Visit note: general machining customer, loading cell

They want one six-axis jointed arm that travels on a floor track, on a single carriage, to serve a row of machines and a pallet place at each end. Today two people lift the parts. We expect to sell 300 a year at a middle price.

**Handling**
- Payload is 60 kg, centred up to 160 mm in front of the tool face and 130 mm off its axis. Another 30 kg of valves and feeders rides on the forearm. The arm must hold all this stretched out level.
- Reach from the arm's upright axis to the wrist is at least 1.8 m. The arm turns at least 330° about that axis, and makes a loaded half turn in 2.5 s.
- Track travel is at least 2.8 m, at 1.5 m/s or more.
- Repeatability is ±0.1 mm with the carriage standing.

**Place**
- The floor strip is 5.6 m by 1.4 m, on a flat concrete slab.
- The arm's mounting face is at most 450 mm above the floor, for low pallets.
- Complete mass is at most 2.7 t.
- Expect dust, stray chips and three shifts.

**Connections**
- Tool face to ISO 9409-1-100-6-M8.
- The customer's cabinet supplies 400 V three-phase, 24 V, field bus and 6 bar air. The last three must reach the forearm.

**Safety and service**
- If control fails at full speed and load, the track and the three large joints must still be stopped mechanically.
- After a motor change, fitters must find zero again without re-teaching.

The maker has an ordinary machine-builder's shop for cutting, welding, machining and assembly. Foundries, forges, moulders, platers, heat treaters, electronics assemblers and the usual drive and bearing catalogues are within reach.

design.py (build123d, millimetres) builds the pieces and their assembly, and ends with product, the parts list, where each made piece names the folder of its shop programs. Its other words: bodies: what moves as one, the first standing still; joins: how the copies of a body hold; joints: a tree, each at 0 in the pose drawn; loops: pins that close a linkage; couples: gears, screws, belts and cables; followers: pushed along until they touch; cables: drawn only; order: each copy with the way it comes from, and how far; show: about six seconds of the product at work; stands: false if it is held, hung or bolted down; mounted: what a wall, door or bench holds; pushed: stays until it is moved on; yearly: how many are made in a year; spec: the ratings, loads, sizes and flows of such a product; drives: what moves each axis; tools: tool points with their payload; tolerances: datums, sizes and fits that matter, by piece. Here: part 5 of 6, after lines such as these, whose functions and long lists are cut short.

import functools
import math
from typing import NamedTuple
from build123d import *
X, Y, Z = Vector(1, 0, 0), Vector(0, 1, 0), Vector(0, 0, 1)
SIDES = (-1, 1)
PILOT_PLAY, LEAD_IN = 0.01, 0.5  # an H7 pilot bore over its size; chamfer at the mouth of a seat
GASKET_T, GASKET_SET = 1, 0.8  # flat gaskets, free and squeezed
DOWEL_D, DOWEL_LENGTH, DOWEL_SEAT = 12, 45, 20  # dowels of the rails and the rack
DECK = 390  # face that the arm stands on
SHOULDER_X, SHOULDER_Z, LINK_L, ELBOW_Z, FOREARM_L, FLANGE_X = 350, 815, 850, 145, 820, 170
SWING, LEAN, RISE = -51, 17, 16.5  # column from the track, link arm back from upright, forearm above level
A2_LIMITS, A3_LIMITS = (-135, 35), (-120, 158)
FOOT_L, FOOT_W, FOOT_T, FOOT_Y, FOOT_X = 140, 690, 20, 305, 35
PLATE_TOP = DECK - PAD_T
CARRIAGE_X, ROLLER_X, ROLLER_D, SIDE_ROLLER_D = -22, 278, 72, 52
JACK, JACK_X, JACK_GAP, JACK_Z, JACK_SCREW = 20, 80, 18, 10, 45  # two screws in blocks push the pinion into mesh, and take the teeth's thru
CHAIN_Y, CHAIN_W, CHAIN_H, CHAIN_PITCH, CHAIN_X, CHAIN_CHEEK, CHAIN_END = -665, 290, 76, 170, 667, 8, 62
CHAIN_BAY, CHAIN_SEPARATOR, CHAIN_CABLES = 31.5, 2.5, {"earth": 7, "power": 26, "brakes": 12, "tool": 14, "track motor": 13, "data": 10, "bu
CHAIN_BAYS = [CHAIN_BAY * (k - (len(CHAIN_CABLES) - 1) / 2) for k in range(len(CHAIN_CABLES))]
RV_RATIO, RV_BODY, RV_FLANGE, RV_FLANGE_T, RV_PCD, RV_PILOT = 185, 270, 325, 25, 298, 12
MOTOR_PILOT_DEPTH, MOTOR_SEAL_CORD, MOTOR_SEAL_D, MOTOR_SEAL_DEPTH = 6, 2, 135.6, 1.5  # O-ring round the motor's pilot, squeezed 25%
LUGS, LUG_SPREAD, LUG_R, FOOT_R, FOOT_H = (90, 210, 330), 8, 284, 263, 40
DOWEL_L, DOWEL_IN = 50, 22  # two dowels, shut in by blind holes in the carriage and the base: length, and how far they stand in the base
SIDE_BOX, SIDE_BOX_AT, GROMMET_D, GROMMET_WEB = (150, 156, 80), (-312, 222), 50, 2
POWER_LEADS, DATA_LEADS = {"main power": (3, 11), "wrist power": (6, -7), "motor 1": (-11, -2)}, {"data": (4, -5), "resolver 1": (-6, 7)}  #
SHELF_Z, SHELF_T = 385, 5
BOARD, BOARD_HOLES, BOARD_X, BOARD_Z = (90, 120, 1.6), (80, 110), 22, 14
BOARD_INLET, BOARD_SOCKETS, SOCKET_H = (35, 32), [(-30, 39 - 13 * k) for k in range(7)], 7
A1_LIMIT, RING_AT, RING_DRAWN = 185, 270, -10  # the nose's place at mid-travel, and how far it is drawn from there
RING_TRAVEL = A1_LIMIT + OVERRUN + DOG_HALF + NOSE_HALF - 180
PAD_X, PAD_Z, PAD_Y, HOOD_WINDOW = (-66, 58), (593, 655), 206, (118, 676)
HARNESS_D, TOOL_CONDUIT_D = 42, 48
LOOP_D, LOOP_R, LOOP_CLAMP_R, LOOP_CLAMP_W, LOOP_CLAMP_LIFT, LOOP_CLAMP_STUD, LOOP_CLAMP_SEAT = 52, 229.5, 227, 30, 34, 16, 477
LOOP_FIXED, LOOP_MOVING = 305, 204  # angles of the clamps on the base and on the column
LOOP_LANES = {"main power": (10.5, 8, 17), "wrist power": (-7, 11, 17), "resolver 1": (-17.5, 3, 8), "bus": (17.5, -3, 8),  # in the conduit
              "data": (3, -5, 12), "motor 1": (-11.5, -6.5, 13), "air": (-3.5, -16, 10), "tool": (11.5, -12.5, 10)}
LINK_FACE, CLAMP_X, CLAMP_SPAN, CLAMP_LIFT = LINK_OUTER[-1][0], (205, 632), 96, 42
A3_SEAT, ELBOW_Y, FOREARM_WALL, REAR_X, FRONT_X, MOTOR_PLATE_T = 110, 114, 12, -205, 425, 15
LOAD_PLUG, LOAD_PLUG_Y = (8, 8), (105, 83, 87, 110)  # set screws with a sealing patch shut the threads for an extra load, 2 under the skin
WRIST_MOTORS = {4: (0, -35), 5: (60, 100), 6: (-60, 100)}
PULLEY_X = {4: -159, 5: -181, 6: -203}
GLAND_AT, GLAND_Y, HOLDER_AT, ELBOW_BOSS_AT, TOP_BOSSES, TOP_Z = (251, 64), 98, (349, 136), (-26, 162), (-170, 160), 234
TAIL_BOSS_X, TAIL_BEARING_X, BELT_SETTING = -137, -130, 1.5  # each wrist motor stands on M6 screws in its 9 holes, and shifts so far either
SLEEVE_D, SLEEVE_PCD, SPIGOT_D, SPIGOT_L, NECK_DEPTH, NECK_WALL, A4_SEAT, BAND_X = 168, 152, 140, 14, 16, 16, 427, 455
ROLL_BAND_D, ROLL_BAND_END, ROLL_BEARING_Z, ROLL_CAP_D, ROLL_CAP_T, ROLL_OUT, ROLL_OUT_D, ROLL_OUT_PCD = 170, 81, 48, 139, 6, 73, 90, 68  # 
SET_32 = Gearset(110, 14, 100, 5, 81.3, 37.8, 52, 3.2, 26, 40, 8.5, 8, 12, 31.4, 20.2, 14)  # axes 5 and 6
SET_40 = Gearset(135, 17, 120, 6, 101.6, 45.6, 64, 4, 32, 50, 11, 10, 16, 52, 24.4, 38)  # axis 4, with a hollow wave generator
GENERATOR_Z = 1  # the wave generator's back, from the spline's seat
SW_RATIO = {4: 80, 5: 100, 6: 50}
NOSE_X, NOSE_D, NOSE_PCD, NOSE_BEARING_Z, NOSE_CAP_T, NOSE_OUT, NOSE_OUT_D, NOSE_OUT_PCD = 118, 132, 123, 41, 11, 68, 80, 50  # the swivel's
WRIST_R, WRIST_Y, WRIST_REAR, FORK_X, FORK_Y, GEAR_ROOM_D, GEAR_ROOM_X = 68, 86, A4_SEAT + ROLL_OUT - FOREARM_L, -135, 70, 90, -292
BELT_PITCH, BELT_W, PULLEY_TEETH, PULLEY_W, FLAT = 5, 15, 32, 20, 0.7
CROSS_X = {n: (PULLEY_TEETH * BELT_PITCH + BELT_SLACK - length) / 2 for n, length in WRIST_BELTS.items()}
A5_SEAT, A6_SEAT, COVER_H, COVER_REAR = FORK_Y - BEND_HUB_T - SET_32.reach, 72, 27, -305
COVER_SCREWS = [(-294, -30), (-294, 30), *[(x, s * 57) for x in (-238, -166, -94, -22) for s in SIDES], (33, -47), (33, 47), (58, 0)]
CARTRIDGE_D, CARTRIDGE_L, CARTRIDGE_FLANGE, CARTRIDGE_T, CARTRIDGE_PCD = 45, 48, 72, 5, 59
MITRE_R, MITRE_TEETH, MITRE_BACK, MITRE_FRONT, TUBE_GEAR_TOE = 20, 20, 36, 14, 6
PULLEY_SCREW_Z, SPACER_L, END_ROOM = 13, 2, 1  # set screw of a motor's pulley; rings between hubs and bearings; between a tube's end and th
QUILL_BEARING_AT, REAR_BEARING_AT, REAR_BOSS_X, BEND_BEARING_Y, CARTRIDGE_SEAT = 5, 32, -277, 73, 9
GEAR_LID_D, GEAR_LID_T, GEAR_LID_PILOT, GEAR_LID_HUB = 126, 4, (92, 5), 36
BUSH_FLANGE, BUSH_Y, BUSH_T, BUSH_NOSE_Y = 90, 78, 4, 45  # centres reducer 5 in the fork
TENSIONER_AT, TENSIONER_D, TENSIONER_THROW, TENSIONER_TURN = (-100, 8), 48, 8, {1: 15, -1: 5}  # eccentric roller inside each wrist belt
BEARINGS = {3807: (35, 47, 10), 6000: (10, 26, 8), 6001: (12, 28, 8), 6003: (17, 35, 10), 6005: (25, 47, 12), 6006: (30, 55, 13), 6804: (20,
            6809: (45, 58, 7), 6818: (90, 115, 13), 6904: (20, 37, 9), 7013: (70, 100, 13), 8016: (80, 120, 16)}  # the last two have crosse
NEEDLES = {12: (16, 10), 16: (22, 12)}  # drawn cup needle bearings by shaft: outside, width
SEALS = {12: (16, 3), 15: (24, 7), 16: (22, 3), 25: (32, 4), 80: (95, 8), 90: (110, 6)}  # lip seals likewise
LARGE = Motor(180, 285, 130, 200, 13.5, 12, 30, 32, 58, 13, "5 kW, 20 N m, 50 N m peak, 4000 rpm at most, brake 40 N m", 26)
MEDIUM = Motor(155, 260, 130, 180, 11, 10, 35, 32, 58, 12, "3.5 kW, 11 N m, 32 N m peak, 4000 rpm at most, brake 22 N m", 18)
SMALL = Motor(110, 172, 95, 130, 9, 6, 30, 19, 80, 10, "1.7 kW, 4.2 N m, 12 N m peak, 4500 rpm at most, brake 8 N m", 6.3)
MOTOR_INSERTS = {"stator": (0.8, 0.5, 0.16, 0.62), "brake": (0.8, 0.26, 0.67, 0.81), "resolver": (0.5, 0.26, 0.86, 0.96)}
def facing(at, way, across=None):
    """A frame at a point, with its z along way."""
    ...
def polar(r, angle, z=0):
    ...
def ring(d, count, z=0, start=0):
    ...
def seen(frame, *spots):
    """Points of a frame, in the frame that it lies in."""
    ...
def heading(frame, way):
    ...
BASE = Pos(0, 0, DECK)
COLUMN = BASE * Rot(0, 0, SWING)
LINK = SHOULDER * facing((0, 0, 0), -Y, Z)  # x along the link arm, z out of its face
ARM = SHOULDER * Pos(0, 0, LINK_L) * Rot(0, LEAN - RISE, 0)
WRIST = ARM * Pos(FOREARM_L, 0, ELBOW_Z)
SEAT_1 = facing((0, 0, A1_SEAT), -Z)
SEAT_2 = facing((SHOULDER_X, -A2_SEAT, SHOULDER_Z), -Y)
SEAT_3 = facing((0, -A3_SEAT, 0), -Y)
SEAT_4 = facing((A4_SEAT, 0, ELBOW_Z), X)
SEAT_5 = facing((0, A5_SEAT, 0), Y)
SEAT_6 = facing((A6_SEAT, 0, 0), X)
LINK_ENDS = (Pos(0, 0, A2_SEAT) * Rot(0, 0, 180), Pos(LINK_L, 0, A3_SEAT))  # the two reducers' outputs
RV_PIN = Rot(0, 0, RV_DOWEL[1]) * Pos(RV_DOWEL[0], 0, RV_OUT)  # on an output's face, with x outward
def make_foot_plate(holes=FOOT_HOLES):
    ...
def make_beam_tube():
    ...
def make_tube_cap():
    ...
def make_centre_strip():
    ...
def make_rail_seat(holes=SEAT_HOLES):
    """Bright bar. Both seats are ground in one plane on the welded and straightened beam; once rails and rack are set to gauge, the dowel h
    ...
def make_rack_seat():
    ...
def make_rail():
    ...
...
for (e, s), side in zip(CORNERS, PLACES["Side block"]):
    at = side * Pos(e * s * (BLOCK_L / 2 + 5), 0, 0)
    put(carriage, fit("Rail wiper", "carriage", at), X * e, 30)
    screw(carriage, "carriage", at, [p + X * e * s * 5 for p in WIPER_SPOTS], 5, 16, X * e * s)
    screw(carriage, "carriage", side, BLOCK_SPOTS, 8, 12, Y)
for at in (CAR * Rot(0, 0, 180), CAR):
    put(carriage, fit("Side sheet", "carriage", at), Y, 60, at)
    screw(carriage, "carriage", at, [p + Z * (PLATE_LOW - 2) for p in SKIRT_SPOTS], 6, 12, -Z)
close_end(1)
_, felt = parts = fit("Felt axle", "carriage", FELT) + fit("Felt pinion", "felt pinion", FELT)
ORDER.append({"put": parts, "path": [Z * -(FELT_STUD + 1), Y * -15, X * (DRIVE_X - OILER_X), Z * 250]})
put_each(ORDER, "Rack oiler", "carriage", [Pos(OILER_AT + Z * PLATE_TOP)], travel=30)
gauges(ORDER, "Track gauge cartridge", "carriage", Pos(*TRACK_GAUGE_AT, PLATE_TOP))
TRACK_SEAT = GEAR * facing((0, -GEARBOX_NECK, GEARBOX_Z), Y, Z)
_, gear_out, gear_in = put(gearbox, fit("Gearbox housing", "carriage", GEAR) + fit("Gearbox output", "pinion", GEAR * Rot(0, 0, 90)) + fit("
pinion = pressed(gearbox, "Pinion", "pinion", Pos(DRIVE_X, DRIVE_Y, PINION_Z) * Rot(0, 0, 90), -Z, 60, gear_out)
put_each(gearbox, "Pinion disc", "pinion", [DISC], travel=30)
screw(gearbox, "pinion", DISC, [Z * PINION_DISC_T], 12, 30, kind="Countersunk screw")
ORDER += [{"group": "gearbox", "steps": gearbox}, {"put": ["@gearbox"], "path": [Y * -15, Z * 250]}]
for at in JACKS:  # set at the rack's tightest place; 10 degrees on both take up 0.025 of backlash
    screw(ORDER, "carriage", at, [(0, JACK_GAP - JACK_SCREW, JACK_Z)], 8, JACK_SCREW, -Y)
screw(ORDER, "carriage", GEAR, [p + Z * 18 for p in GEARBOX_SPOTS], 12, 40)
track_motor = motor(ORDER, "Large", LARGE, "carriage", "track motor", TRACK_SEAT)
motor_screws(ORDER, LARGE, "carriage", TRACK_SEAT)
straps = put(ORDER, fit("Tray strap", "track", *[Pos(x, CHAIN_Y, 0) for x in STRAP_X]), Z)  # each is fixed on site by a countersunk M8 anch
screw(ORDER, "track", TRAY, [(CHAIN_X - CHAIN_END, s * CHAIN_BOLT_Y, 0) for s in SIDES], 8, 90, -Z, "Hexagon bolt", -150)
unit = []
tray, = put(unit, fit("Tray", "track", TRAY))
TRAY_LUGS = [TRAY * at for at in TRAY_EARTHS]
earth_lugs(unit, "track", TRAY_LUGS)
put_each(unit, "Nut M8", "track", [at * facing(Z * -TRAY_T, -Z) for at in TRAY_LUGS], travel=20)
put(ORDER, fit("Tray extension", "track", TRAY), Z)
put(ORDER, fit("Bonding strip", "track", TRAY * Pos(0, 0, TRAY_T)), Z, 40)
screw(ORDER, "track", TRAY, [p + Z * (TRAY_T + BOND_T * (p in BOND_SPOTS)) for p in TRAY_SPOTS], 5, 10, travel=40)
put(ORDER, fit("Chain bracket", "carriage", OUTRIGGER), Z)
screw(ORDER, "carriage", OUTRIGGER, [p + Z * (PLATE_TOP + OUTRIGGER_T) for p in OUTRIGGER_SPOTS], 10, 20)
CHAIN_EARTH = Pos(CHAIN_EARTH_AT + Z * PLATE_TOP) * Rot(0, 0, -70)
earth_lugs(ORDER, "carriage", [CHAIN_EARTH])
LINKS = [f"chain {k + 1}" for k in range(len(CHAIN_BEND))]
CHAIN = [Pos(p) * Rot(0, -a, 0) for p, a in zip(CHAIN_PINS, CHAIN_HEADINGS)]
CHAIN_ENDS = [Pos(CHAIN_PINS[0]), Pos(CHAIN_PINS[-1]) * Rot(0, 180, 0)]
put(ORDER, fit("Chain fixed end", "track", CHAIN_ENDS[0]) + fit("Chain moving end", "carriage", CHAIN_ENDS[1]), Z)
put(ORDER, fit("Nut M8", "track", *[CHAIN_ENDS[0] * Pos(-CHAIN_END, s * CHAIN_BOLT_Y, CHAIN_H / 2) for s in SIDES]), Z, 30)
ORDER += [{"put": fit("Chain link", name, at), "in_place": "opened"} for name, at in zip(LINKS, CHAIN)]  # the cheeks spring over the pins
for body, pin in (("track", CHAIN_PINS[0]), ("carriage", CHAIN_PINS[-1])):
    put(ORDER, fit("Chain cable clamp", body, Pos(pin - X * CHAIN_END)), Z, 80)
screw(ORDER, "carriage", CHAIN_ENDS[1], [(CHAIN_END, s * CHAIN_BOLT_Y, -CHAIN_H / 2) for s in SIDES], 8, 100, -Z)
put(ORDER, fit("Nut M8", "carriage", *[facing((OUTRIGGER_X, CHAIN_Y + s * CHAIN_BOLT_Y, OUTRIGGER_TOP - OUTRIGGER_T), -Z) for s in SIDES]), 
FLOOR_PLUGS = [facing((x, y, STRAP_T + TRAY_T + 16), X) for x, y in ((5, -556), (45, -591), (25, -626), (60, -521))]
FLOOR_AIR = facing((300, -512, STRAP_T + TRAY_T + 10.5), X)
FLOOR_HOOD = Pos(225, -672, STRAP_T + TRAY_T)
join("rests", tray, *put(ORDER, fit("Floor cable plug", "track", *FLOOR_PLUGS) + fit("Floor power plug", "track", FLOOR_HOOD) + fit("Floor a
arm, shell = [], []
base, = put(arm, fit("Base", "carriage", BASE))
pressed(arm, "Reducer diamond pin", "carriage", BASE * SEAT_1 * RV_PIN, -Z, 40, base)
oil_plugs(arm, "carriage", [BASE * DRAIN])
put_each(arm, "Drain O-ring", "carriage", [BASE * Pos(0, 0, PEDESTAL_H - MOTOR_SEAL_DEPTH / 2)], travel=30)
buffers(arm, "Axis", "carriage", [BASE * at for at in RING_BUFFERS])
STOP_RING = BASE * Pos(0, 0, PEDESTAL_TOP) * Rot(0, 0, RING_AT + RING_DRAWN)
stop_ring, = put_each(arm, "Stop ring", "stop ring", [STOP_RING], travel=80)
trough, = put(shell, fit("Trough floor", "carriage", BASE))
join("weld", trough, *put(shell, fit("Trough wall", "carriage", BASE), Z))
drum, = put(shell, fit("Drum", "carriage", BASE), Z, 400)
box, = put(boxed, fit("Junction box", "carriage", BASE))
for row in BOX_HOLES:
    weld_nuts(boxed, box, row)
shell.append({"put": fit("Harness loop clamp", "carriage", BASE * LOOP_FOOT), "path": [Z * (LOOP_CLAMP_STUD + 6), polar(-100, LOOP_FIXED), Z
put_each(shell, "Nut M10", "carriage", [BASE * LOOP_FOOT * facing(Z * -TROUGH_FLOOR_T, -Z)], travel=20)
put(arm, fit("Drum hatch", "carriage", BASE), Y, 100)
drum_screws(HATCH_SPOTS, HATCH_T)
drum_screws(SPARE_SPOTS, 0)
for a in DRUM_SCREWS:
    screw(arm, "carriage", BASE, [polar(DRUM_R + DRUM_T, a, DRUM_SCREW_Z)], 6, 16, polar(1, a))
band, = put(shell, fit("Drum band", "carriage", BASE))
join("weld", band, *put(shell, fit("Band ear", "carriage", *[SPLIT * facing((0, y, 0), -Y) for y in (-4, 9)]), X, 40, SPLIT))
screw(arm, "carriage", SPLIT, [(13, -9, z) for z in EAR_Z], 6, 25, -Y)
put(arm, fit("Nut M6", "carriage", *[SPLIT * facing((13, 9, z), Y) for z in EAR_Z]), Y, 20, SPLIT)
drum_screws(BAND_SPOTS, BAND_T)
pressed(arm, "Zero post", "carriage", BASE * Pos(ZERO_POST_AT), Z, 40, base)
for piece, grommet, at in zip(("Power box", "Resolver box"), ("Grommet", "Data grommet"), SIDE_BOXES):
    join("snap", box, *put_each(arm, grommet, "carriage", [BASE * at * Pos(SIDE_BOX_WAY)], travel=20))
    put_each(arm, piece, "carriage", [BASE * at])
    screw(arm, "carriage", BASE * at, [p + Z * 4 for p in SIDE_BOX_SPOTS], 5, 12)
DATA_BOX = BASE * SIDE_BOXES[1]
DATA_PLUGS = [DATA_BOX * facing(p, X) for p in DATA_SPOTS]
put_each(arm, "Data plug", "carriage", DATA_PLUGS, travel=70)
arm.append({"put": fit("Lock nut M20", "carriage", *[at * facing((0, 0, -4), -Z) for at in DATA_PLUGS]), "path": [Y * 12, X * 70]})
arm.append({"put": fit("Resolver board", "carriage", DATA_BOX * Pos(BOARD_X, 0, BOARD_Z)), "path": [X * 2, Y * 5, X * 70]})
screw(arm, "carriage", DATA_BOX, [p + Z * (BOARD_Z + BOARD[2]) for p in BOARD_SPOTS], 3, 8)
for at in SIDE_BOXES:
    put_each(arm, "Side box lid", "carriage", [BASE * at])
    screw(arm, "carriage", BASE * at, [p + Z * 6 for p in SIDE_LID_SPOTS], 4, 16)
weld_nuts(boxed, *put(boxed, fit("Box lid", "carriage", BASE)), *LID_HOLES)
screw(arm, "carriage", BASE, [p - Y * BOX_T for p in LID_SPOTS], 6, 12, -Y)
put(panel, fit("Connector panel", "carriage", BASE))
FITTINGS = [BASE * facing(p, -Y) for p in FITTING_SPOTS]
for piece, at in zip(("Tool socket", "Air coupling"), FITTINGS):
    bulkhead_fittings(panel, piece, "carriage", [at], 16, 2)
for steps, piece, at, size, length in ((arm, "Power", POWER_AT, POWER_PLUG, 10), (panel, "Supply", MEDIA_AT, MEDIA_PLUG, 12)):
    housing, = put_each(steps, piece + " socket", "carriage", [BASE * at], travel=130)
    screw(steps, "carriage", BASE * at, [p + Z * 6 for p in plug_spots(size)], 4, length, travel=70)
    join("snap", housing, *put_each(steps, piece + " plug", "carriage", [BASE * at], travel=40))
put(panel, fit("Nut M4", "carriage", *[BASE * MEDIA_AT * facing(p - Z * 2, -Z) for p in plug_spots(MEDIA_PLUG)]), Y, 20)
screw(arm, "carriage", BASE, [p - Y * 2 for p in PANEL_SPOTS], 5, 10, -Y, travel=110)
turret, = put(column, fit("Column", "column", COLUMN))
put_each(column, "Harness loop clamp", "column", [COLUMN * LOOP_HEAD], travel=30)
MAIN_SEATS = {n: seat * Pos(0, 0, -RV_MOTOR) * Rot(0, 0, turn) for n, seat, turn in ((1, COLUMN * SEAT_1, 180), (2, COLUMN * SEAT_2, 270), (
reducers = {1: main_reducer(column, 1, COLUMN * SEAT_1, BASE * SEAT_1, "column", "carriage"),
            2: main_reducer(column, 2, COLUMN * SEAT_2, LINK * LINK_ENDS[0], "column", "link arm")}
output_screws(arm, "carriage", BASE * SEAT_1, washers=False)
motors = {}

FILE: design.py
oil_plugs(arm, "column", [COLUMN * at for at in COLUMN_PLUGS])
for n in (1, 2):
    main_motor(arm, n, "Large", LARGE, "column")
buffers(arm, "Axis", "column", [COLUMN * at for at in A2_BUFFERS])
screw(arm, "column", COLUMN, [at.position for at in PAD_SCREWS], 10, 20, -Y)
gauges(arm, "Column gauge cartridge", "column", COLUMN * A1_GAUGE)
hood_unit = []
put(hood_unit, fit("Harness hood", "column", COLUMN))
for piece, at in zip(("Harness gland", "Bulkhead gland"), BULKHEADS):
    put_each(hood_unit, piece, "column", [COLUMN * at], travel=70)
hood_unit += [{"put": fit("Lock nut M56", "column", COLUMN * at * facing((0, 0, -2), -Z)), "path": [heading(COLUMN * at, Z * -12), Z * -90]} for at in BULKHEADS]
put_group(arm, "harness hood", hood_unit, Z, 150)
screw(arm, "column", COLUMN, [p + Z * 2 for p in HOOD_SPOTS], 8, 12, travel=90)
put_each(arm, "Harness clamp", "column", [COLUMN * Pos(DISC_CLAMPS[0])], travel=20)
put_each(arm, "Conduit clamp", "column", [COLUMN * Pos(DISC_CLAMPS[1])], travel=20)
put_each(arm, "Barrel clamp", "column", [COLUMN * BARREL_CLAMP], travel=20)
unit = []  # the link arm gets its two pins on the bench, with an anvil in each recess
link_arm, = put(unit, fit("Link arm", "link arm", LINK))
for end in LINK_ENDS:
    pressed(unit, "Reducer diamond pin", "link arm", LINK * end * RV_PIN, -Z, 80, link_arm)
put_group(arm, "link arm", unit, Z, 150, LINK)
output_screws(arm, "link arm", LINK * LINK_ENDS[0])
gauges(arm, "Link gauge cartridge", "link arm", *[LINK * at for at in LINK_GAUGES])
put_each(arm, "Bridge clamp", "link arm", [LINK * Pos(x, 0, LINK_FACE) for x in CLAMP_X], travel=40)
screw(arm, "link arm", LINK, [p + Z * 12 for p in CLAMP_SPOTS], 8, 25)

# Forearm: reducer 3, then the three nested shafts with their pulleys, belts and motors
fore, LINES = [], {n: ARM * facing((0, 0, ELBOW_Z), X, flat) for n, flat in ((4, -Z), (5, Y), (6, Z))}
forearm, = put(fore, fit("Forearm", "forearm", ARM))
for s in SIDES:
    put(fore, fit("Set screw M8x8", "forearm", *[ARM * facing(p + Y * s * y, Y * s) for p, y in zip(FOREARM_SIDE_HOLDS, LOAD_PLUG_Y)]), Y * s, 20, ARM)
reducers[3] = main_reducer(fore, 3, ARM * SEAT_3 * Rot(0, 0, 180), LINK * LINK_ENDS[1], "forearm", "link arm")
main_motor(fore, 3, "Medium", MEDIUM, "forearm")
LINE_BODIES, shafts, pulleys, belts = {4: "outer tube", 5: "middle tube", 6: "inner shaft"}, {}, {}, {}
for n, (y, z) in WRIST_MOTORS.items():  # each shaft is backed through the open neck, and its bearing is pressed by both rings at once
    name, line, (size, x) = LINE_BODIES[n], LINES[n], LINE_BEARINGS[n]
    shafts[n], = put_each(fore, name.capitalize(), name, [line], travel=950)
    bearing(fore, size, line * Pos(0, 0, x), -Z, shafts[n], name, pulleys.get(n - 1), LINE_BODIES.get(n - 1, "forearm"), 100)
    if n == 4:
        circlip(fore, BEARINGS[size][1], "forearm", ARM * TAIL_CLIP, forearm)
    if n == 6:
        spacer(fore, size, name, line, PULLEY_X[n] + PULLEY_W, x, -Z, 100)
    pulleys[n] = pressed(fore, {4: "Outer pulley", 5: "Middle pulley", 6: "Pulley"}[n], name, line * Pos(0, 0, PULLEY_X[n]), -Z, 100, shafts[n])
    at = ARM * facing((PULLEY_X[n] + PULLEY_W * (y < 0), 0, ELBOW_Z), -X if y < 0 else X, Vector(0, y, z - ELBOW_Z))
    belts[n] = belt(fore, "Long motor belt" if n == 4 else "Short motor belt", "forearm", at)
put(fore, fit("Motor plate", "forearm", ARM), -X, 60, ARM)
screw(fore, "forearm", ARM, [p - X * (MOTOR_PLATE_T - 8.5) for p in PLATE_SPOTS], 8, 20, -X)
for n in WRIST_MOTORS:  # the pulley is warmed to go on, which spares the motor's bearings; it slides into the loop of its belt with the motor
    unit, seat, name = [], ARM * MOTOR_SEATS[n], f"motor {n}"
    motors[n] = motor(unit, "Small", SMALL, "forearm", name, seat)
    at = seat * Pos(0, 0, PULLEY_X[n] - REAR_X + MOTOR_PLATE_T)
    belted(name, LINE_BODIES[n], [pressed(unit, "Motor pulley", name, at, Z, 90, motors[n][1]), pulleys[n]], belts[n])
    put_each(unit, "Set screw M4x5", name, [at * facing((SMALL.shaft / 2 - FLAT + SET_SCREW[1], 0, PULLEY_SCREW_Z), X)], travel=30)
    put_group(fore, name, unit, -Z, 120, seat)
    motor_screws(fore, SMALL, "forearm", seat)
SHORT_BELT = math.hypot(WRIST_MOTORS[5][0], ELBOW_Z - WRIST_MOTORS[5][1])
SHORT_PHASE = -math.degrees(math.atan2(ELBOW_Z - WRIST_MOTORS[5][1], WRIST_MOTORS[5][0])) * PULLEY_TEETH / 360 % 1

# The wrist is built, filled and tested on the bench. First the body with the bend quill, whose tail is backed while its gear is pressed on
hand, unit = [], []
wrist, = put(hand, fit("Wrist body", "wrist", WRIST))
oil_plugs(hand, "wrist", [WRIST * at for at in WRIST_PLUGS])
quill, = put(unit, fit("Bend quill", "middle tube", LINES[5]))
pressed(unit, "Needle bearing 12", "middle tube", along(LINES[5], QUILL_NEEDLES_X), Z, 20, quill)
seal(unit, 12, "middle tube", along(LINES[5], QUILL_END_X - LEAD_IN - SEALS[12][1]), Z, quill)
bearing(unit, 6804, along(LINES[5], REAR_BEARING_X), Z, quill, "middle tube", None, "wrist")
bearing(unit, 6805, along(LINES[5], QUILL_BEARING_X), -Z, quill, "middle tube", None, "wrist", 80)
put_group(hand, "bend quill", unit, -X, 80, ARM)
circlip(hand, BEARINGS[6805][1], "wrist", WRIST * REAR_CLIP, wrist, 70)
spacer(hand, 6804, "middle tube", LINES[5], REAR_BEARING_X + BEARINGS[6804][2], GEAR_5_X - MITRE_BACK, Z, 180)
gears = {5: pressed(hand, "Tube gear", "middle tube", along(LINES[5], GEAR_5_X), Z, 170, quill)}

# Axis 4: the output with its bearing goes onto the body; the sleeve with the input follows, and comes off again without the gear room being opened
unit, ROLL = [], ARM * SEAT_4
put(unit, fit("Roll hub", "wrist", ROLL))
bearing(unit, 8016, along(ROLL, ROLL_BEARING_Z), Z, None, "wrist", None, "forearm")
put_each(unit, "Roll collar", "wrist", [ROLL], travel=20)
put_each(unit, "Roll housing", "forearm", [ROLL], -Z, 60)
cap, = put_each(unit, "Roll cap", "forearm", [ROLL], travel=30)
screw(unit, "forearm", ROLL, ROLL_CAP_HOLES[0].spots, 4, 12, kind="Countersunk screw", travel=30)
seal(unit, ROLL_OUT_D, "forearm", along(ROLL, ROLL_CAP_Z + ROLL_CAP_T, -Z), -Z, cap)
cup = flexspline(unit, "Roll reducer", SET_40, "wrist", ROLL)
put_group(hand, "roll output", unit, -X, 90, ARM)
put(hand, fit("Hard washer M6", "wrist", *[WRIST * facing(p, X) for p in A4_SCREWS]), X, 50, ARM)
screw(hand, "wrist", WRIST, [p + X * WASHER[6][2] for p in A4_SCREWS], 6, 40, X)
gauges(hand, "Gauge cartridge", "forearm", ROLL * A4_GAUGE)
unit, inner = [], []
sleeve, = put(unit, fit("Sleeve", "forearm", ROLL))
stub, = put(inner, fit("Roll stub", "outer tube", LINES[4]))
key(inner, "roll stub", "outer tube", LINES[4])
generator = pressed(inner, "Roll reducer input", "outer tube", along(LINES[4], A4_SEAT), Z, 40, stub)
seal(inner, 25, "outer tube", along(LINES[4], SHAFTS["roll stub"].front[1]), Z, stub)
bearing(unit, 3807, along(ROLL, STUB_BEARING_Z), -Z, stub, "outer tube", None, "forearm")
circlip(unit, BEARINGS[3807][1], "forearm", ROLL * ROLL_CLIP, sleeve)
put_group(unit, "roll stub", inner, X, 60, ARM)
join("snap", stub, *put_each(unit, "Snap ring", "outer tube", [along(LINES[4], STUB_RING_X, -Z)], travel=15))
reducers[4] = [circular_spline(unit, "Roll reducer", SET_40, "forearm", ROLL, 30), cup, generator]
put_each(unit, "Sleeve O-ring", "forearm", [along(ROLL, SLEEVE_FRONT - MOTOR_SEAL_DEPTH / 2)], travel=20)
put_group(hand, "roll input", unit, -X, 70, ARM)
screw(hand, "forearm", ROLL, HOUSING_SCREWS, 6, 35, -Z)

# The flange quill is pressed into the lid's bearing, whose inner ring is backed through the lid, and slides into the needles of the bend quill
unit, inner = [], []
lid, = put(unit, fit("Gear lid", "wrist", WRIST * LID))
quill, = put(inner, fit("Flange quill", "inner shaft", LINES[6]))
gears[6] = pressed(inner, "Mitre gear", "inner shaft", WRIST * facing((CROSS_X[6], 0, 0), -X, Z), -Z, 50, quill)
spacer(inner, 6000, "inner shaft", LINES[6], GEAR_6_X + MITRE_BACK, GEAR_6_X + MITRE_BACK + SPACER_L, Z)
bearing(unit, 6000, along(WRIST * LID, LID_BEARING), -Z, quill, "inner shaft", lid, "wrist")
put_group(unit, "flange quill", inner, -X, 30, ARM)
pressed(unit, "End cap", "wrist", along(WRIST * LID, GEAR_LID_T - LID_CAP_T), Z, 20, lid)
put_each(hand, "Lid O-ring", "wrist", [along(WRIST * LID, -MOTOR_SEAL_DEPTH / 2)], travel=30)
put_group(hand, "gear lid", unit, X, 180, ARM)
screw(hand, "wrist", WRIST, [p + X * GEAR_LID_T for p in LID_RING], 4, 12, X)
put(hand, fit("Bend buffer", "wrist", *[WRIST * facing(p + X * GEAR_LID_T, X) for p in BEND_BUFFER_SPOTS]), X, 20, ARM)

# Axis 6, in the swivel's nose; the wave generator is warmed to go on
head, unit, NOSE, FLANGE = [], [], WRIST * facing((0, 0, 0), X, Z), WRIST * SEAT_6
swivel, = put(head, fit("Swivel", "swivel", WRIST))
stub, = put(unit, fit("Flange stub", "flange input", NOSE))
key(unit, "flange stub", "flange input", NOSE)
bearing(unit, 6005, along(NOSE, STUB_BEARING_X), -Z, stub, "flange input", None, "swivel", 70)
nose_gear = pressed(unit, "Mitre gear", "flange input", WRIST * facing((0, 0, 0), -X, Z), Z, 40, stub)
put_group(head, "nose", unit, X, 140, WRIST)
circlip(head, BEARINGS[6005][1], "swivel", WRIST * STUB_CLIP, swivel, 60)
generator = pressed(head, "Flange reducer input", "flange input", along(NOSE, A6_SEAT), Z, 60, stub)
unit = []
hub, = put(unit, fit("Flange hub", "flange", FLANGE))
pressed(unit, "Needle bearing 12", "flange", along(FLANGE, FLANGE_HUB.start + LEAD_IN), -Z, 20, hub)
bearing(unit, 7013, along(FLANGE, NOSE_BEARING_Z), Z, None, "flange", None, "swivel")
put_each(unit, "Flange collar", "flange", [FLANGE], travel=20)
put_each(unit, "Flange housing", "swivel", [FLANGE], -Z, 40)
reducers[6] = [circular_spline(head, "Flange reducer", SET_32, "swivel", FLANGE, 22), flexspline(unit, "Flange reducer", SET_32, "flange", FLANGE), generator]
put_each(head, "Nose O-ring", "swivel", [along(FLANGE, NOSE_Z - MOTOR_SEAL_DEPTH / 2)], travel=20)
put_group(head, "flange output", unit, X, 60, WRIST)
cap, = put_each(head, "Flange cap", "swivel", [FLANGE], travel=30)
screw(head, "swivel", FLANGE, NOSE_SCREWS, 5, 25)
seal(head, NOSE_OUT_D, "swivel", along(FLANGE, NOSE_SEAL_Z + SEALS[NOSE_OUT_D][1], -Z), -Z, cap)
TOOL = along(FLANGE, NOSE_OUT)
flange, = put_each(head, "Tool flange", "flange", [TOOL], travel=30)
screw(head, "flange", TOOL, TOOL_SCREWS, 5, 25)
put_each(head, "Grease nipple", "swivel", [WRIST * GREASE_NIPPLE], travel=30)
oil_plugs(head, "swivel", [WRIST * RELIEF_PLUG])
put(head, fit("Gauge holder", "swivel", WRIST), Y, 20, WRIST)
screw(head, "swivel", WRIST, BAR_SPOTS, 4, 12, Y, "Countersunk screw")
gauges(head, "Flange gauge cartridge", "swivel", WRIST * A6_GAUGE)

# Axis 5, in the swivel's side. The swivel's two bearings face each other between the cheeks, and a spacer is ground to take up their play
unit, BEND, SIDE = [], WRIST * facing((0, 0, 0), Y, Z), WRIST * SEAT_5
hub, = put(unit, fit("Bend hub", "wrist", SIDE))
bearing(unit, 6818, along(SIDE, BEND_HUB.start), -Z, hub, "wrist", None, "swivel")
# The circular spline's screws are tightened to 9 N m, but the two next to the nose, whose threads open into its bore, to 6
reducers[5] = [circular_spline(head, "Wrist reducer", SET_32, "swivel", SIDE, 25), flexspline(unit, "Wrist reducer", SET_32, "wrist", SIDE),
               *put_each(unit, "Wrist reducer input", "bend input", [along(BEND, A5_SEAT)], -Z, 40)]
put_group(head, "bend output", unit, Y, 60, WRIST)
bearing(head, 6809, along(BEND, -SWIVEL_Y), -Z, None, "wrist", swivel, "swivel")
spacer(head, 6809, "wrist", BEND, -FORK_Y, -SWIVEL_Y, -Z)
put_group(hand, "swivel", head, X, 200, WRIST)
unit = []
bush, = put(unit, fit("Bend bush", "wrist", WRIST * BUSH))
seal(unit, 16, "wrist", along(BEND, BUSH_NOSE_Y + NEEDLES[16][1] + SEALS[16][1] + 1, -Z), Z, bush)
pressed(unit, "Needle bearing 16", "wrist", along(BEND, BUSH_NOSE_Y + LEAD_IN), -Z, 20, bush)
stub, = put_each(unit, "Bend stub", "bend input", [BEND], travel=80)
bearing(unit, 6003, along(BEND, BEND_BEARING_Y), Z, stub, "bend input", None, "wrist")
circlip(unit, BEARINGS[6003][1], "wrist", WRIST * BEND_CLIP, bush)
spacer(unit, 6003, "bend input", BEND, BEND_BEARING_Y + BEARINGS[6003][2], BELT_Y, Z)
bend_pulley = pressed(unit, "Open pulley", "bend input", along(BEND, BELT_Y), Z, 40, stub)
key(unit, "bend stub", "bend input", BEND)
put_group(hand, "bend input", unit, Y, 80, WRIST)
join("press", reducers[5][2], stub)
STUB_END = along(BEND, A5_SEAT + GENERATOR_Z, -Z)  # through the trunnion's seat, a screw draws the wave generator onto its key
put_each(hand, "Large washer M5", "bend input", [STUB_END], travel=130)
screw(hand, "bend input", STUB_END, [Z * LARGE_WASHER[2]], 5, 12, travel=130)

# Cross shafts, belts and covers
CROSS_BODIES, cross_gears, cross_pulleys = ("bend cross shaft", "flange cross shaft", "trunnion shaft"), [], []
for name, seat in zip(CROSS_BODIES, CARTRIDGES):
    unit, out = [], heading(seat, Z)
    at = WRIST * facing((seat.position.X, 0, 0), out, Z)
    cartridge, = put(unit, fit("Cartridge", "wrist", WRIST * seat))
    unit.append({"put": fit("Cartridge O-ring", "wrist", along(WRIST * seat, sum(CARTRIDGE_GROOVE[1:]) / 2)), "in_place": "opened"})  # stretched over the body
    seal(unit, 15, "wrist", along(WRIST * seat, CARTRIDGE_SEAL_Z, -Z), Z, cartridge)
    shaft, = put_each(unit, "Cross shaft", name, [at], travel=100)
    for z, way in ((WRIST_Y - CARTRIDGE_L, -Z), (WRIST_Y - CARTRIDGE_SEAT, Z)):
        bearing(unit, 6001, along(at, z), way, shaft, name, cartridge, "wrist")
    spacer(unit, 6001, name, at, MITRE_BACK, MITRE_BACK + SPACER_L, -Z)
    cross_gears.append(pressed(unit, "Mitre gear", name, WRIST * facing((seat.position.X, 0, 0), -out, Z), Z, 40, shaft))
    put_group(hand, name, unit, Z, 100, at)
    screw(hand, "wrist", WRIST * seat, CARTRIDGE_SPOTS, 4, 12, kind="Countersunk screw")
    spacer(hand, 6001, name, at, BELT_Y - SPACER_L, BELT_Y, Z)
    cross_pulleys.append(pressed(hand, "Open pulley" if name == CROSS_BODIES[2] else "Pulley", name, along(at, BELT_Y), Z, 40, shaft))  # warmed, which spares the bearings
    hinge(name, "swivel" if name == CROSS_BODIES[2] else "wrist", name, along(at, WRIST_Y - CARTRIDGE_L / 2))
screw(hand, "wrist", WRIST, [p + Y * BUSH_T for p in A5_SCREWS], 5, 20, Y)  # only now that bush and trunnion hold the swivel on its axis
gauges(hand, "Gauge cartridge", "wrist", WRIST * A5_GAUGE)
belted(CROSS_BODIES[0], "bend input", [cross_pulleys[0], bend_pulley], belt(hand, "Bend belt", "wrist", WRIST * facing((CROSS_X[5], BELT_Y, 0), Y)))
belted(CROSS_BODIES[1], CROSS_BODIES[2], cross_pulleys[1:], belt(hand, "Flange belt", "wrist", WRIST * facing((CROSS_X[6], -BELT_Y, 0), -Y)))

for s, name in zip(SIDES, ("flange tensioner", "bend tensioner")):
    at = WRIST * TENSIONERS[s]
    put(hand, fit("Tensioner hub", "wrist", at) + fit("Tensioner roller", name, at), Z, 40, at)
    screw(hand, "wrist", at, [Z * 12], 8, 25)
    hinge(name, "wrist", name, at * Pos(TENSIONER_THROW, 0, 11))
    at = WRIST * facing((0, s * WRIST_Y, 0), Y * s)
    put_each(hand, "Cover gasket", "wrist", [at], travel=50)
    put_each(hand, "Wrist cover", "wrist", [at * Pos(0, 0, GASKET_SET)], travel=50)
    screw(hand, "wrist", at, [(x, y, COVER_SEAT + GASKET_SET) for x, y in COVER_SCREWS], 5, 18)

# The finished wrist plugs onto the forearm's three splines, and eight screws hold it from outside
put_group(fore, "wrist", hand, X, 160, ARM)
screw(fore, "forearm", ROLL, ROLL_SCREWS, 6, 90)
buffers(fore, "Elbow", "forearm", [ARM * at for at in A3_BUFFERS])
oil_plugs(fore, "forearm", [ARM * at for at in ELBOW_PLUGS])
put_each(fore, "Conduit holder", "forearm", [ARM * HOLDER], travel=20)
pressed(fore, "Belt gauge cap", "forearm", ARM * ACCESS_CAP, Z, 20, forearm)
for piece, at in zip(("Conduit gland", "Motor lead box"), GLANDS):
    put_each(fore, piece, "forearm", [ARM * at], travel=30)
    screw(fore, "forearm", ARM * at, [p + Z * 5 for p in GLAND_SPOTS], 5, 12)
put_each(fore, "Supply bracket", "forearm", [ARM], travel=30)
screw(fore, "forearm", ARM, [(x, 0, TOP_Z + 2) for x in TOP_BOSSES], 8, 12, travel=70)
for piece, at in zip(("Air coupling", "Tool socket", "Tool socket"), TOOL_COUPLINGS):
    bulkhead_fittings(fore, piece, "forearm", [ARM * at], 16, 2)
put_group(arm, "forearm", fore, Y, 200, ARM)
output_screws(arm, "link arm", LINK * LINK_ENDS[1])
shelf = []
put(shelf, fit("Shelf", "carriage", BASE))
put(shelf, fit("Guide post", "carriage", BASE * Pos(GUIDE_POST_AT)), Z, 30)
screw(shelf, "carriage", BASE, [GUIDE_POST_AT + Z * 56], 8, 70)
put(shelf, fit("Nut M8", "carriage", BASE * facing(GUIDE_POST_AT - Z * SHELF_T, -Z)), -Z, 80)
arm += [{"group": "shelf", "steps": shelf}, {"put": ["@shelf"], "path": [Z * 16, Y * -200]}]
screw(arm, "carriage", BASE, [p + Z * SHELF_T for p in SHELF_SPOTS], 6, 16)

# The arm is lifted onto the carriage, pinned, bolted and earthed
for piece, p in zip(("Base dowel", "Diamond pin"), BASE_PINS):
    pressed(ORDER, piece, "carriage", Pos(p + Z * (DECK + DOWEL_IN - DOWEL_L)), Z, 60, plate)
put_group(ORDER, "arm", arm, Z, 400)
for p in BASE_BOLTS:  # they come in from the side, under the column's rim
    way_in = [Z * 230, p.normalized() * 260]
    ORDER.append({"put": fit("Washer M20", "carriage", BASE * Pos(p + Z * (FOOT_H - 2))), "path": way_in})
    ORDER.append({"put": screw([], "carriage", BASE, [p + Z * (FOOT_H + 1)], 20, 70, kind="Hexagon bolt"), "path": way_in})
EARTHS = [BASE * Pos(BASE_EARTH) * Rot(0, 0, -70), Pos(EARTH_AT + Z * PLATE_TOP) * Rot(0, 0, -45)]
earth_lugs(ORDER, "carriage", EARTHS)
WEAR_RING_D, WEAR_RING_L = HARNESS_D + 12, 20
WEAR_RINGS = [COLUMN * facing((274, -305, 660), (0.5, 0, 0.86)) * Pos(0, 0, 33 * k) for k in (0, 1)]
CABLE_TIE, TIE_CIRCLE = ARM * facing((200, -66, 240), -X, -Y), 11.6
ORDER.append({"put": fit("Cable tie", "forearm", CABLE_TIE), "in_place": "tied"})

A2_NOW, A3_NOW = -90 - LEAN, 90 + LEAN - RISE
hinge("A1", "carriage", "column", COLUMN * SEAT_1, -Z, [RING_AT - 180 - SWING + s * A1_LIMIT for s in SIDES])
hinge("stop ring", "carriage", "stop ring", STOP_RING, Z, [s * (RING_TRAVEL - 0.2) - RING_DRAWN for s in SIDES], holds_by="load")  # it lies where the dog left it; the buffers lean toward it
hinge("A2", "column", "link arm", COLUMN * SEAT_2, -Z, [a - A2_NOW for a in A2_LIMITS])
hinge("A3", "link arm", "forearm", ARM * SEAT_3, -Z, [a - A3_NOW for a in A3_LIMITS])
hinge("A4", "forearm", "wrist", along(ROLL, ROLL_BEARING_Z), Z, (-350, 350))
hinge("A5", "wrist", "swivel", along(SIDE, BEND_HUB.start), Z, (-119, 119))
hinge("A6", "swivel", "flange", along(FLANGE, NOSE_BEARING_Z), Z, (-350, 350))
hinge("outer tube", "forearm", "outer tube", LINES[4] * Pos(0, 0, TAIL_BEARING_X))
hinge("middle tube", "wrist", "middle tube", LINES[5] * Pos(0, 0, REAR_BEARING_X))
hinge("inner shaft", "wrist", "inner shaft", WRIST * LID)
hinge("bend input", "wrist", "bend input", along(BEND, BEND_BEARING_Y))
hinge("flange input", "swivel", "flange input", WRIST * SEAT_6)
for n, sense, rated, peak, speed in ((1, 1, 3100, 7800, 128), (2, -1, 3100, 7800, 102), (3, 1, 1700, 5000, 128)):
    geared(f"motor {n}", f"A{n}", sense * RV_RATIO, [reducers[n][2], reducers[n][n == 2]], unit=True)
    drive(f"A{n}", motors[n], rated, peak, speed)
geared("outer tube", "A4", -SW_RATIO[4], [reducers[4][2], reducers[4][1]], unit=True)
geared("bend input", "A5", SW_RATIO[5] + 1, [reducers[5][2], reducers[5][0]], unit=True)
geared("flange input", "A6", -SW_RATIO[6], [reducers[6][2], reducers[6][1]], unit=True)
geared("middle tube", CROSS_BODIES[0], 1, [gears[5], cross_gears[0]])
geared(CROSS_BODIES[2], "flange input", -1, [cross_gears[2], nose_gear])
geared("inner shaft", CROSS_BODIES[1], -1, [gears[6], cross_gears[1]])
drive("A4", motors[4], 244, 675, 260)
drive("A5", motors[5], 280, 430, 245, **{"with": "A4"})
drive("A6", motors[6], 135, 280, 322, **{"with": "A5"})  # its motor turns with A4 as well


# ---------------------------------------------------------------- cables

CABLES = []
FRAMES = {"track": WORLD, "carriage": WORLD, "column": COLUMN, "link arm": LINK, "forearm": ARM}


def via(body, *spots, frame=None):
    """Points of a cable on a body: (x, y, z), or with the way it runs there, (x, y, z, way)."""
    frame = frame or FRAMES[body]
    return [(body, seen(frame, tuple(p)[:3])[0], heading(frame, tuple(p)[3]).normalized() if len(tuple(p)) > 3 else None) for p in spots]


def mouth(body, frame, at, way, sense=1):
    """A cable's end at a plug or gland that opens along way; sense is -1 where the cable arrives."""
    return via(body, (*Vector(at), Vector(way) * sense), frame=frame)


def socket(body, seat, data, k):
    """A cable arriving at a motor's power (0) or resolver (1) socket."""
    at, way, size = motor_sockets(data)[k]
    return mouth(body, seat, at + way * 1.4 * size, way, -1)


def cable(d, finish, stops):
    """Where no way is given, the cable runs along the circle through a point and its two neighbours."""
    through = []
    for k, (body, at, way) in enumerate(stops):
        if way is None:
            before, after = at - stops[k - 1][1], stops[k + 1][1] - at
            way = (before / before.length ** 2 + after / after.length ** 2).normalized()
        through.append([body, at, way])
    CABLES.append({"d": d, "finish": finish, "through": through})


def through_chain(line):
    """From the tray through its bay of every link, and round the slack loop under the chain's bracket."""
    k = list(CHAIN_CABLES).index(line)
    y, n = CHAIN_BAYS[k], 0.8 * (k - len(CHAIN_BAYS) / 2)
    return [*via("track", (-CHAIN_END - 18, y, 0, X), frame=CHAIN_ENDS[0]),
            *[stop for name, at in zip(LINKS, CHAIN) for stop in via(name, (CHAIN_PITCH / 2, y, 0, X), frame=at)],
            *via("carriage", (OUTRIGGER_X - 20, CHAIN_Y + y, CHAIN_PINS[-1].Z, -X), (-6 + n, -675 + 36 * n, 432 + 2 * n, -Z), (82, -700 + 32 * n, 358 + 6 * n, X - Y * 0.15),
                 (200, -725 + 24 * n, 362 + 6 * n), (305 - 20 * n, -630, 385 + 6 * n), (220, -530 - 20 * n, 400 + 8 * n, -X))]


RUBBER, CONDUIT, AIR_HOSE, BUS_CABLE, EARTH_LEAD = "#26282a rubber", "#1a1b1c plastic", "#2456b8 plastic", "#6a4a9c plastic", "#b8c928 plastic"
FLOOR_ENDS = [mouth("track", at, (0, 0, 95), Z) for at in FLOOR_PLUGS] + [mouth("track", FLOOR_HOOD, at, X) for at, _ in FLOOR_GLANDS]
POWER_ENDS = [mouth("carriage", BASE * POWER_AT, at, -X, -1) for at, _ in plug_glands(POWER_PLUG)]
DATA_ENDS = [mouth("carriage", at, (0, 0, 55), Z, -1) for at in DATA_PLUGS]
cable(CHAIN_CABLES["power"], RUBBER, FLOOR_ENDS[4] + through_chain("power") + via("carriage", (67, -485, 374), (-27, -510, 307), (-101, -520, 298), (-181, -511, 376)) + POWER_ENDS[0])
cable(CHAIN_CABLES["brakes"], RUBBER, FLOOR_ENDS[5] + through_chain("brakes") + via("carriage", (61, -510, 387), (-29, -527, 317), (-103, -552, 294), (-159, -508, 389)) + POWER_ENDS[1])
cable(CHAIN_CABLES["tool"], RUBBER, FLOOR_ENDS[2] + via("track", (290, -628, 30)) + through_chain("tool") + via("carriage", (53, -528, 394), (-12, -521, 295), (-107, -504, 288), (-116, -484, 378), (-41, -468, 437))
      + mouth("carriage", BASE * MEDIA_AT, plug_glands(MEDIA_PLUG)[0][0], -X, -1))
cable(CHAIN_CABLES["track motor"], RUBBER, FLOOR_ENDS[1] + via("track", (300, -596, 30)) + through_chain("track motor") + via("carriage", (166, -497, 426), (230, -393, 469), (371, -374, 536), (450, -328, 628)) + socket("carriage", TRACK_SEAT, LARGE, 0))
cable(CHAIN_CABLES["data"], RUBBER, FLOOR_ENDS[0] + through_chain("data") + via("carriage", (175, -541, 423), (161, -495, 472), (172, -498, 601)) + DATA_ENDS[0])
cable(8, RUBBER, [(body, at, -way) for body, at, way in DATA_ENDS[1]] + via("carriage", (200, -490, 545), (290, -470, 500), (420, -425, 590)) + socket("carriage", TRACK_SEAT, LARGE, 1))
cable(CHAIN_CABLES["bus"], RUBBER, FLOOR_ENDS[3] + through_chain("bus") + via("carriage", (86, -553, 426), (31, -483, 476)) + mouth("carriage", FITTINGS[0], (0, 0, 30), Z, -1))
cable(CHAIN_CABLES["air"], RUBBER, mouth("track", FLOOR_AIR, (0, 0, 45), Z) + through_chain("air") + via("carriage", (107, -561, 410), (43, -491, 463)) + mouth("carriage", FITTINGS[1], (0, 0, 30), Z, -1))
cable(CHAIN_CABLES["earth"], RUBBER, mouth("track", FLOOR_HOOD, (30, -22, 16), -Y) + via("track", (330, -765, 20)) + through_chain("earth")[:-2]
      + via("carriage", (340, -735, 352), (402, -610, 372)) + mouth("carriage", CHAIN_EARTH, LUG_END, X, -1))  # a sheathed single core, made for chains
cable(7, EARTH_LEAD, mouth("carriage", EARTHS[0], LUG_END, X) + via("carriage", (-141, -302, 414), (-192, -318, 390)) + mouth("carriage", EARTHS[1], LUG_END, X, -1))
cable(7, EARTH_LEAD, mouth("track", FLOOR_HOOD, (-52, 0, 16), -X) + mouth("track", TRAY_LUGS[0], LUG_END, X, -1))  # to the tray, and on to the beam
cable(7, EARTH_LEAD, mouth("track", TRAY_LUGS[1], LUG_END, X) + via("track", (10, -410, 4, Y), (10, -335, 14)) + mouth("track", BEAM_EARTHS[0], LUG_END, X, -1))


def round_axis_1():
    """The conduit runs along the trough's floor, turns back on itself between its walls, and ends under the column. The bend moves half as far as the column turns."""
    low, high = TROUGH_Z + LOOP_D / 2, LOOP_CLAMP_SEAT - LOOP_CLAMP_LIFT
    radius, foot = (high - low) / 2, LOOP_FIXED + 6 + (SWING - (RING_AT - 180 - A1_LIMIT)) / 2
    bend = [(foot + math.degrees(p.Y / LOOP_R), low + radius - p.X, p) for p in (polar(radius, a) for a in range(0, 181, 30))]
    upper = [a - SWING for a in range(round(foot) - 30, LOOP_MOVING + SWING + 20, -30)]
    return [*mouth("carriage", BASE * LOOP_FOOT, Z * LOOP_CLAMP_LIFT, X), *via("carriage", *[(*polar(LOOP_R, a, z), polar(p.X, a + 90, p.Y)) for a, z, p in bend], frame=BASE),
            *via("column", *[(*polar(LOOP_R, a, high), polar(1, a - 90)) for a in upper]), *mouth("column", COLUMN * LOOP_HEAD, Z * LOOP_CLAMP_LIFT, X)]


def from_box(frame, dy, dz, *more):
    """Out of a side box, through its cable way and the drum's window."""
    at = SIDE_BOX_WAY + Vector(dy, dz)
    return via("carriage", (at.X, at.Y, -8, -Z), frame=BASE * frame) + via("carriage", *more, frame=BASE)


def from_power_plug(at, dx, dy, *more):
    """From its place along the plug's insert to its place in the grommet."""
    inside = via("carriage", (SIDE_BOX[0] / 2, at, 48, -X), (24 + dx / 2, (at + dy) / 2, 57, -X), frame=BASE * SIDE_BOXES[0])
    return inside + from_box(SIDE_BOXES[0], dx, dy, *more)


def in_data_box(*spots):
    return via("carriage", *spots, frame=DATA_BOX)


def on_board(at, way=Z):
    """A lead's end in one of the board's sockets."""
    return BOARD_X + at[0], at[1], BOARD_Z + BOARD[2] + SOCKET_H, way


def bulkhead(side, dx=0, dy=0):
    return mouth("column", COLUMN * BULKHEADS[side], (dx, dy, 7), Z)


def lane(name, finish, before, after):
    """A lead up to the conduit's fixed clamp, and on from its moving one."""
    out, up, d = LOOP_LANES[name]
    at = (0, -out, LOOP_CLAMP_LIFT + up)
    cable(d, finish, before + mouth("carriage", BASE * LOOP_FOOT, at, X))
    cable(d, finish, mouth("column", COLUMN * LOOP_HEAD, at, X) + after)


cable(LOOP_D, CONDUIT, round_axis_1())
lane("main power", RUBBER, from_power_plug(30, *POWER_LEADS["main power"], (-55, -263, 218), (62, -229, 175)), via("column", (-212, 10, 426), (-206, 32, 445), (-224, 35, 528)) + bulkhead(0, 6, -7))
lane("wrist power", RUBBER, from_power_plug(-4, *POWER_LEADS["wrist power"], (-44, -258, 195), (36, -223, 173)), via("column", (-213, 18, 454), (-229, 41, 493), (-260, 18, 549)) + bulkhead(0, 3, 9))
lane("motor 1", RUBBER, from_power_plug(-32, *POWER_LEADS["motor 1"], (4, -225, 158), (24, -223, 158)), via("column", (-208, -14, 496), (-219, -38, 590), (-188, -75, 671)) + socket("column", MAIN_SEATS[1], LARGE, 0))
SPLICE = SIDE_BOX_WAY + (*DATA_LEADS["data"], 22)
lane("data", RUBBER, in_data_box((*SPLICE, -Z)) + from_box(SIDE_BOXES[1], *DATA_LEADS["data"], (61, -271, 212), (46, -257, 189), (46, -248, 175)), via("column", (-228, -6, 498), (-244, -1, 521), (-285, -23, 544)) + bulkhead(0, -10, -2))
lane("resolver 1", RUBBER, in_data_box(on_board(BOARD_SOCKETS[0]), (-28, 24, 69), (-58, 6, 35, -Z))
     + from_box(SIDE_BOXES[1], *DATA_LEADS["resolver 1"], (68, -266, 187), (49, -252, 159), (46, -224, 146)),
     via("column", (-196, -35, 477), (-211, -39, 541), (-183, -50, 682)) + socket("column", MAIN_SEATS[1], LARGE, 1))
lane("tool", RUBBER, mouth("carriage", BASE * MEDIA_AT, (0, 0, 0), -Z) + via("carriage", (15, -335, 153), (58, -242, 133), frame=BASE), via("column", (-232, -19, 486), (-254, 9, 518)) + bulkhead(1, 6, -4))
lane("bus", BUS_CABLE, mouth("carriage", FITTINGS[0], (0, 0, -9), -Z) + via("carriage", (53, -312, 132), (75, -239, 135), frame=BASE), via("column", (-238, -29, 498), (-242, 2, 556)) + bulkhead(1, -6, -4))
lane("air", AIR_HOSE, mouth("carriage", FITTINGS[1], (0, 0, -9), -Z) + via("carriage", (64, -315, 116), (66, -254, 117), frame=BASE), via("column", (-216, -29, 486), (-263, -1, 522)) + bulkhead(1, 0, 7))

# In the resolver box: the harness parts into the leads of motors 2 to 6; the data plugs bring the supply and the track motor's lead
for k, at in enumerate(BOARD_SOCKETS[1:6]):
    start, end = SPLICE + polar(3.6, 180 - 72 * (2 - k)), Vector(*on_board(at)[:3])
    cable(4, RUBBER, in_data_box((*start, Z), (start + end) / 2 + Z * (end - start).length / 2, on_board(at, -Z)))
LEAD_ENDS = [p - X * 9 for p in DATA_SPOTS]
cable(4, RUBBER, in_data_box((*LEAD_ENDS[0], -X), (46, -34, 46), (46, 2, 54), (54, 26, 44), on_board(BOARD_INLET, -Z)))
cable(4, RUBBER, in_data_box((*LEAD_ENDS[1], -X), (35, 2, 38), (4, -29, 46), on_board(BOARD_SOCKETS[6], -Z)))

# The harness runs in a conduit from the column through the link arm to the forearm; a branch goes through the column to motor 2
cable(HARNESS_D, CONDUIT, bulkhead(0) + via("column", (-206, -207, 546), (*DISC_CLAMPS[0] + Z * 42, X), (135, -282, 550))
      + [stop for at in WEAR_RINGS for stop in mouth("column", at, Z * WEAR_RING_L / 2, Z)] + via("column", (322, -305, 780))
      + via("link arm", (135, 0, 243, X - Z * 0.15), (300, 0, 226, X), (550, 0, 222, X), (705, 4, 240, X + Z * 0.15))
      + via("forearm", (56, -315, -10), (139, -322, 34)) + via("forearm", (GLAND_AT[0], -178, GLAND_AT[1], Y)) + mouth("forearm", ARM * GLANDS[0], (0, 0, 20), Z, -1))
for at in WEAR_RINGS:  # they come clipped on the conduit, and are drawn with it
    cable(WEAR_RING_D, CONDUIT, mouth("column", at, (0, 0, 0), Z) + mouth("column", at, Z * WEAR_RING_L, Z))
cable(24, CONDUIT, via("column", (6, -280, 555, X), (105, -261, 619), (HOOD_WINDOW[0], -160, HOOD_WINDOW[1], Y), (HOOD_WINDOW[0], 150, HOOD_WINDOW[1], Y)))
BRANCH = [via("column", (HOOD_WINDOW[0] + dx, 150, HOOD_WINDOW[1], Y)) for dx in (-4, 7)]
cable(LARGE.lead, RUBBER, BRANCH[0] + via("column", (150, 212, 670), (240, 222, 668)) + socket("column", MAIN_SEATS[2], LARGE, 0))
cable(8, RUBBER, BRANCH[1] + via("column", (160, 265, 668), (250, 305, 670)) + socket("column", MAIN_SEATS[2], LARGE, 1))
cable(26, RUBBER, mouth("forearm", ARM * GLANDS[0], (0, 0, 20), -Z) + mouth("forearm", ARM * GLANDS[1], (0, 0, 0), Z))
LEAD_X = GLAND_AT[0] - 70
cable(MEDIUM.lead, RUBBER, via("forearm", (LEAD_X, 148, 72, -X), (105, 177, 108)) + socket("forearm", MAIN_SEATS[3], MEDIUM, 0))
cable(8, RUBBER, via("forearm", (LEAD_X, 148, 52, -X), (110, 225, 112)) + socket("forearm", MAIN_SEATS[3], MEDIUM, 1))
for place, (n, k) in enumerate((n, k) for n in (6, 5, 4) for k in (1, 0)):
    end, y, z = socket("forearm", ARM * MOTOR_SEATS[n], SMALL, k), 124 + 14 * (place % 2), 118 - 13 * (place // 2)
    x = REAR_X - MOTOR_PLATE_T + motor_sockets(SMALL)[k][0].Z
    last = {6: [(x + 25, 95, 222)], 5: [], 4: [(x + 22, 200, 35), (x + 4, 187, -62)]}[n]
    cable((SMALL.lead, 8)[k], RUBBER, via("forearm", (LEAD_X, y, z, -X), (60, y, z + 55), (-100, y + 8, z + 75), (x + 85, y + 25, z + 75 - 60 * (n == 4)), *last) + end)

# The tool's lines run outside in a second conduit, and end on the bracket on the forearm
cable(TOOL_CONDUIT_D, CONDUIT, bulkhead(1) + via("column", (-210, 218, 548), (*DISC_CLAMPS[1] + Z * 48, X), (300, 222, 560)) + mouth("column", COLUMN * BARREL_CLAMP, (0, 0, 72), -X)
      + via("column", (429, -184, 578), (398, -316, 641), (345, -366, 790)) + via("link arm", *[(x, 0, LINK_FACE + CLAMP_LIFT, X) for x in CLAMP_X])
      + via("forearm", (21, -350, -17), (102, -312, 103), (221, -199, 156)) + mouth("forearm", ARM * HOLDER, (0, 0, 72), X))
TOOL_LINES = [("air", AIR_HOSE, [(395, -133, 140), (377, -96, 189)], (80, -40, 250)), ("bus", BUS_CABLE, [(396, -133, 153), (375, -92, 201)], (80, -24, 260)),
              ("tool", RUBBER, [(398, -130, 164), (370, -84, 213)], (80, -8, 256))]
for k, ((name, colour, bend, last), place) in enumerate(zip(TOOL_LINES, ring(TIE_CIRCLE, 3, 4, -30))):
    cable(LOOP_LANES[name][2], colour, mouth("forearm", ARM * HOLDER, (0, 12 * k - 12, 72), X) + via("forearm", *bend) + mouth("forearm", CABLE_TIE, place, Z)
          + via("forearm", last) + mouth("forearm", ARM * TOOL_COUPLINGS[k], (0, 0, 30), Z, -1))

def copies(piece, shape):
    return [at * shape for at in PLACES[piece]]


if __name__ == "__main__":
    assembly = Compound(children=[
        *copies("Foot plate", make_foot_plate()),  # Foot plate
        *copies("Beam tube", make_beam_tube()),  # Beam tube
        *copies("Tube cap", make_tube_cap()),  # Tube cap
        *copies("Centre strip", make_centre_strip()),  # Centre strip
        *copies("Rail seat", make_rail_seat()),  # Rail seat
        *copies("Rack seat", make_rack_seat()),  # Rack seat
        *copies("Floor anchor", make_hexagon_bolt(16, FOOT_T, 3)),  # Floor anchor
        *copies("Nut M16", make_nut(16)),  # Nut M16
        *copies("Hexagon bolt M16x55", make_hexagon_bolt(16, 55)),  # Hexagon bolt M16x55
        *copies("Rail", make_rail()),  # Rail
        *copies("Rail bolt", make_hexagon_bolt(12, 45, 3)),  # Rail bolt
        *copies("Rack", make_rack()),  # Rack
        *copies("Cap screw M12x55", make_cap_screw(12, 55)),  # Cap screw M12x55
        *copies("Dowel", make_sleeve_part(0, DOWEL_D, DOWEL_LENGTH)),  # Dowel
        *copies("Cover post", make_cover_post()),  # Cover post
        *copies("Zero peg", make_zero_peg()),  # Zero peg
        *copies("End stop", make_end_stop()),  # End stop
        *copies("Cap screw M16x65", make_cap_screw(16, 65)),  # Cap screw M16x65
        *copies("Track buffer", make_track_buffer()),  # Track buffer
        *copies("Rail cover", make_rail_cover()),  # Rail cover
        *copies("Rail guard", make_rail_guard()),  # Rail guard
        *copies("Cover bolt", make_hexagon_bolt(8, 60, 2)),  # Cover bolt
        *copies("Cap screw M6x12", make_cap_screw(6, 12)),  # Cap screw M6x12
        *copies("Carriage plate", make_carriage_plate()),  # Carriage plate
        *copies("Robot pad", make_robot_pad()),  # Robot pad
        *copies("Stop block", make_stop_block()),  # Stop block
        *copies("Jack block", make_jack_block()),  # Jack block
        *copies("Cap screw M8x45", make_cap_screw(8, JACK_SCREW)),  # Cap screw M8x45
        *copies("Roller bracket left", make_roller_bracket_left()),  # Roller bracket left
        *copies("Side block", make_side_block()),  # Side block
        *copies("Roller bracket", make_roller_bracket()),  # Roller bracket
        *copies("Carrying roller stud", make_roller_stud(ROLLER_D, 32, 24, 48)),  # Carrying roller stud
        *copies("Carrying roller", make_roller_ring(ROLLER_D, 32)),  # Carrying roller
        *copies("Washer M24", make_sleeve_part(*WASHER[24])),  # Washer M24
        *copies("Thin nut M24", make_nut(24, 12)),  # Thin nut M24
        *copies("Side roller stud", make_roller_stud(SIDE_ROLLER_D, 24, 20, 46)),  # Side roller stud
        *copies("Side roller", make_roller_ring(SIDE_ROLLER_D, 24)),  # Side roller
        *copies("Washer M20", make_sleeve_part(*WASHER[20])),  # Washer M20
        *copies("Thin nut M20", make_nut(20, 10)),  # Thin nut M20
        *copies("Rail wiper", make_wiper()),  # Rail wiper
        *copies("Cap screw M5x16", make_cap_screw(5, 16)),  # Cap screw M5x16
        *copies("Side sheet", make_side_sheet()),  # Side sheet
        *copies("Rack oiler", make_rack_oiler()),  # Rack oiler
        *copies("Felt axle", make_felt_axle()),  # Felt axle
        *copies("Felt pinion", make_felt_pinion()),  # Felt pinion
        *copies("Gearbox housing", make_gearbox_housing()),  # Gearbox housing
        *copies("Gearbox output", make_gearbox_output()),  # Gearbox output
        *copies("Gearbox input", make_gearbox_input()),  # Gearbox input
        *copies("Pinion", make_pinion()),  # Pinion
        *copies("Pinion disc", make_pinion_disc()),  # Pinion disc
        *copies("Countersunk screw M12x30", make_countersunk_screw(12, 30)),  # Countersunk screw M12x30
        *copies("Cap screw M12x40", make_cap_screw(12, 40)),  # Cap screw M12x40
        *copies("Large motor housing", make_motor_housing(LARGE)),  # Large motor housing
        *copies("Large motor stator", make_motor_insert(LARGE, *MOTOR_INSERTS["stator"])),  # Large motor stator
        *copies("Large motor brake", make_motor_insert(LARGE, *MOTOR_INSERTS["brake"])),  # Large motor brake
        *copies("Large motor resolver", make_motor_insert(LARGE, *MOTOR_INSERTS["resolver"])),  # Large motor resolver
        *copies("Large motor rotor", make_motor_rotor(LARGE)),  # Large motor rotor
        *copies("Cap screw M12x30", make_cap_screw(12, 30)),  # Cap screw M12x30
        *copies("Tray strap", make_tray_strap()),  # Tray strap
        *copies("Hexagon bolt M8x90", make_hexagon_bolt(8, 90)),  # Hexagon bolt M8x90
        *copies("Tray", make_tray()),  # Tray
        *copies("Tray extension", make_tray_extension()),  # Tray extension
        *copies("Bonding strip", make_bonding_strip()),  # Bonding strip
        *copies("Cap screw M5x10", make_cap_screw(5, 10)),  # Cap screw M5x10
        *copies("Chain bracket", make_chain_bracket()),  # Chain bracket
        *copies("Cap screw M10x16", make_cap_screw(10, 16)),  # Cap screw M10x16
        *copies("Cap screw M10x20", make_cap_screw(10, 20)),  # Cap screw M10x20
        *copies("Chain fixed end", make_chain_end(-1, 1)),  # Chain fixed end
        *copies("Chain moving end", make_chain_end(1, 4)),  # Chain moving end
        *copies("Nut M8", make_nut(8)),  # Nut M8
        *copies("Chain link", make_chain_link()),  # Chain link
        *copies("Chain cable clamp", make_chain_clamp()),  # Chain cable clamp
        *copies("Cap screw M8x100", make_cap_screw(8, 100)),  # Cap screw M8x100
        *copies("Floor cable plug", make_round_plug(32, 95)),  # Floor cable plug
        *copies("Floor power plug", make_floor_plug()),  # Floor power plug
        *copies("Floor air coupling", make_round_plug(21, 45)),  # Floor air coupling
        *copies("Base", make_base()),  # Base
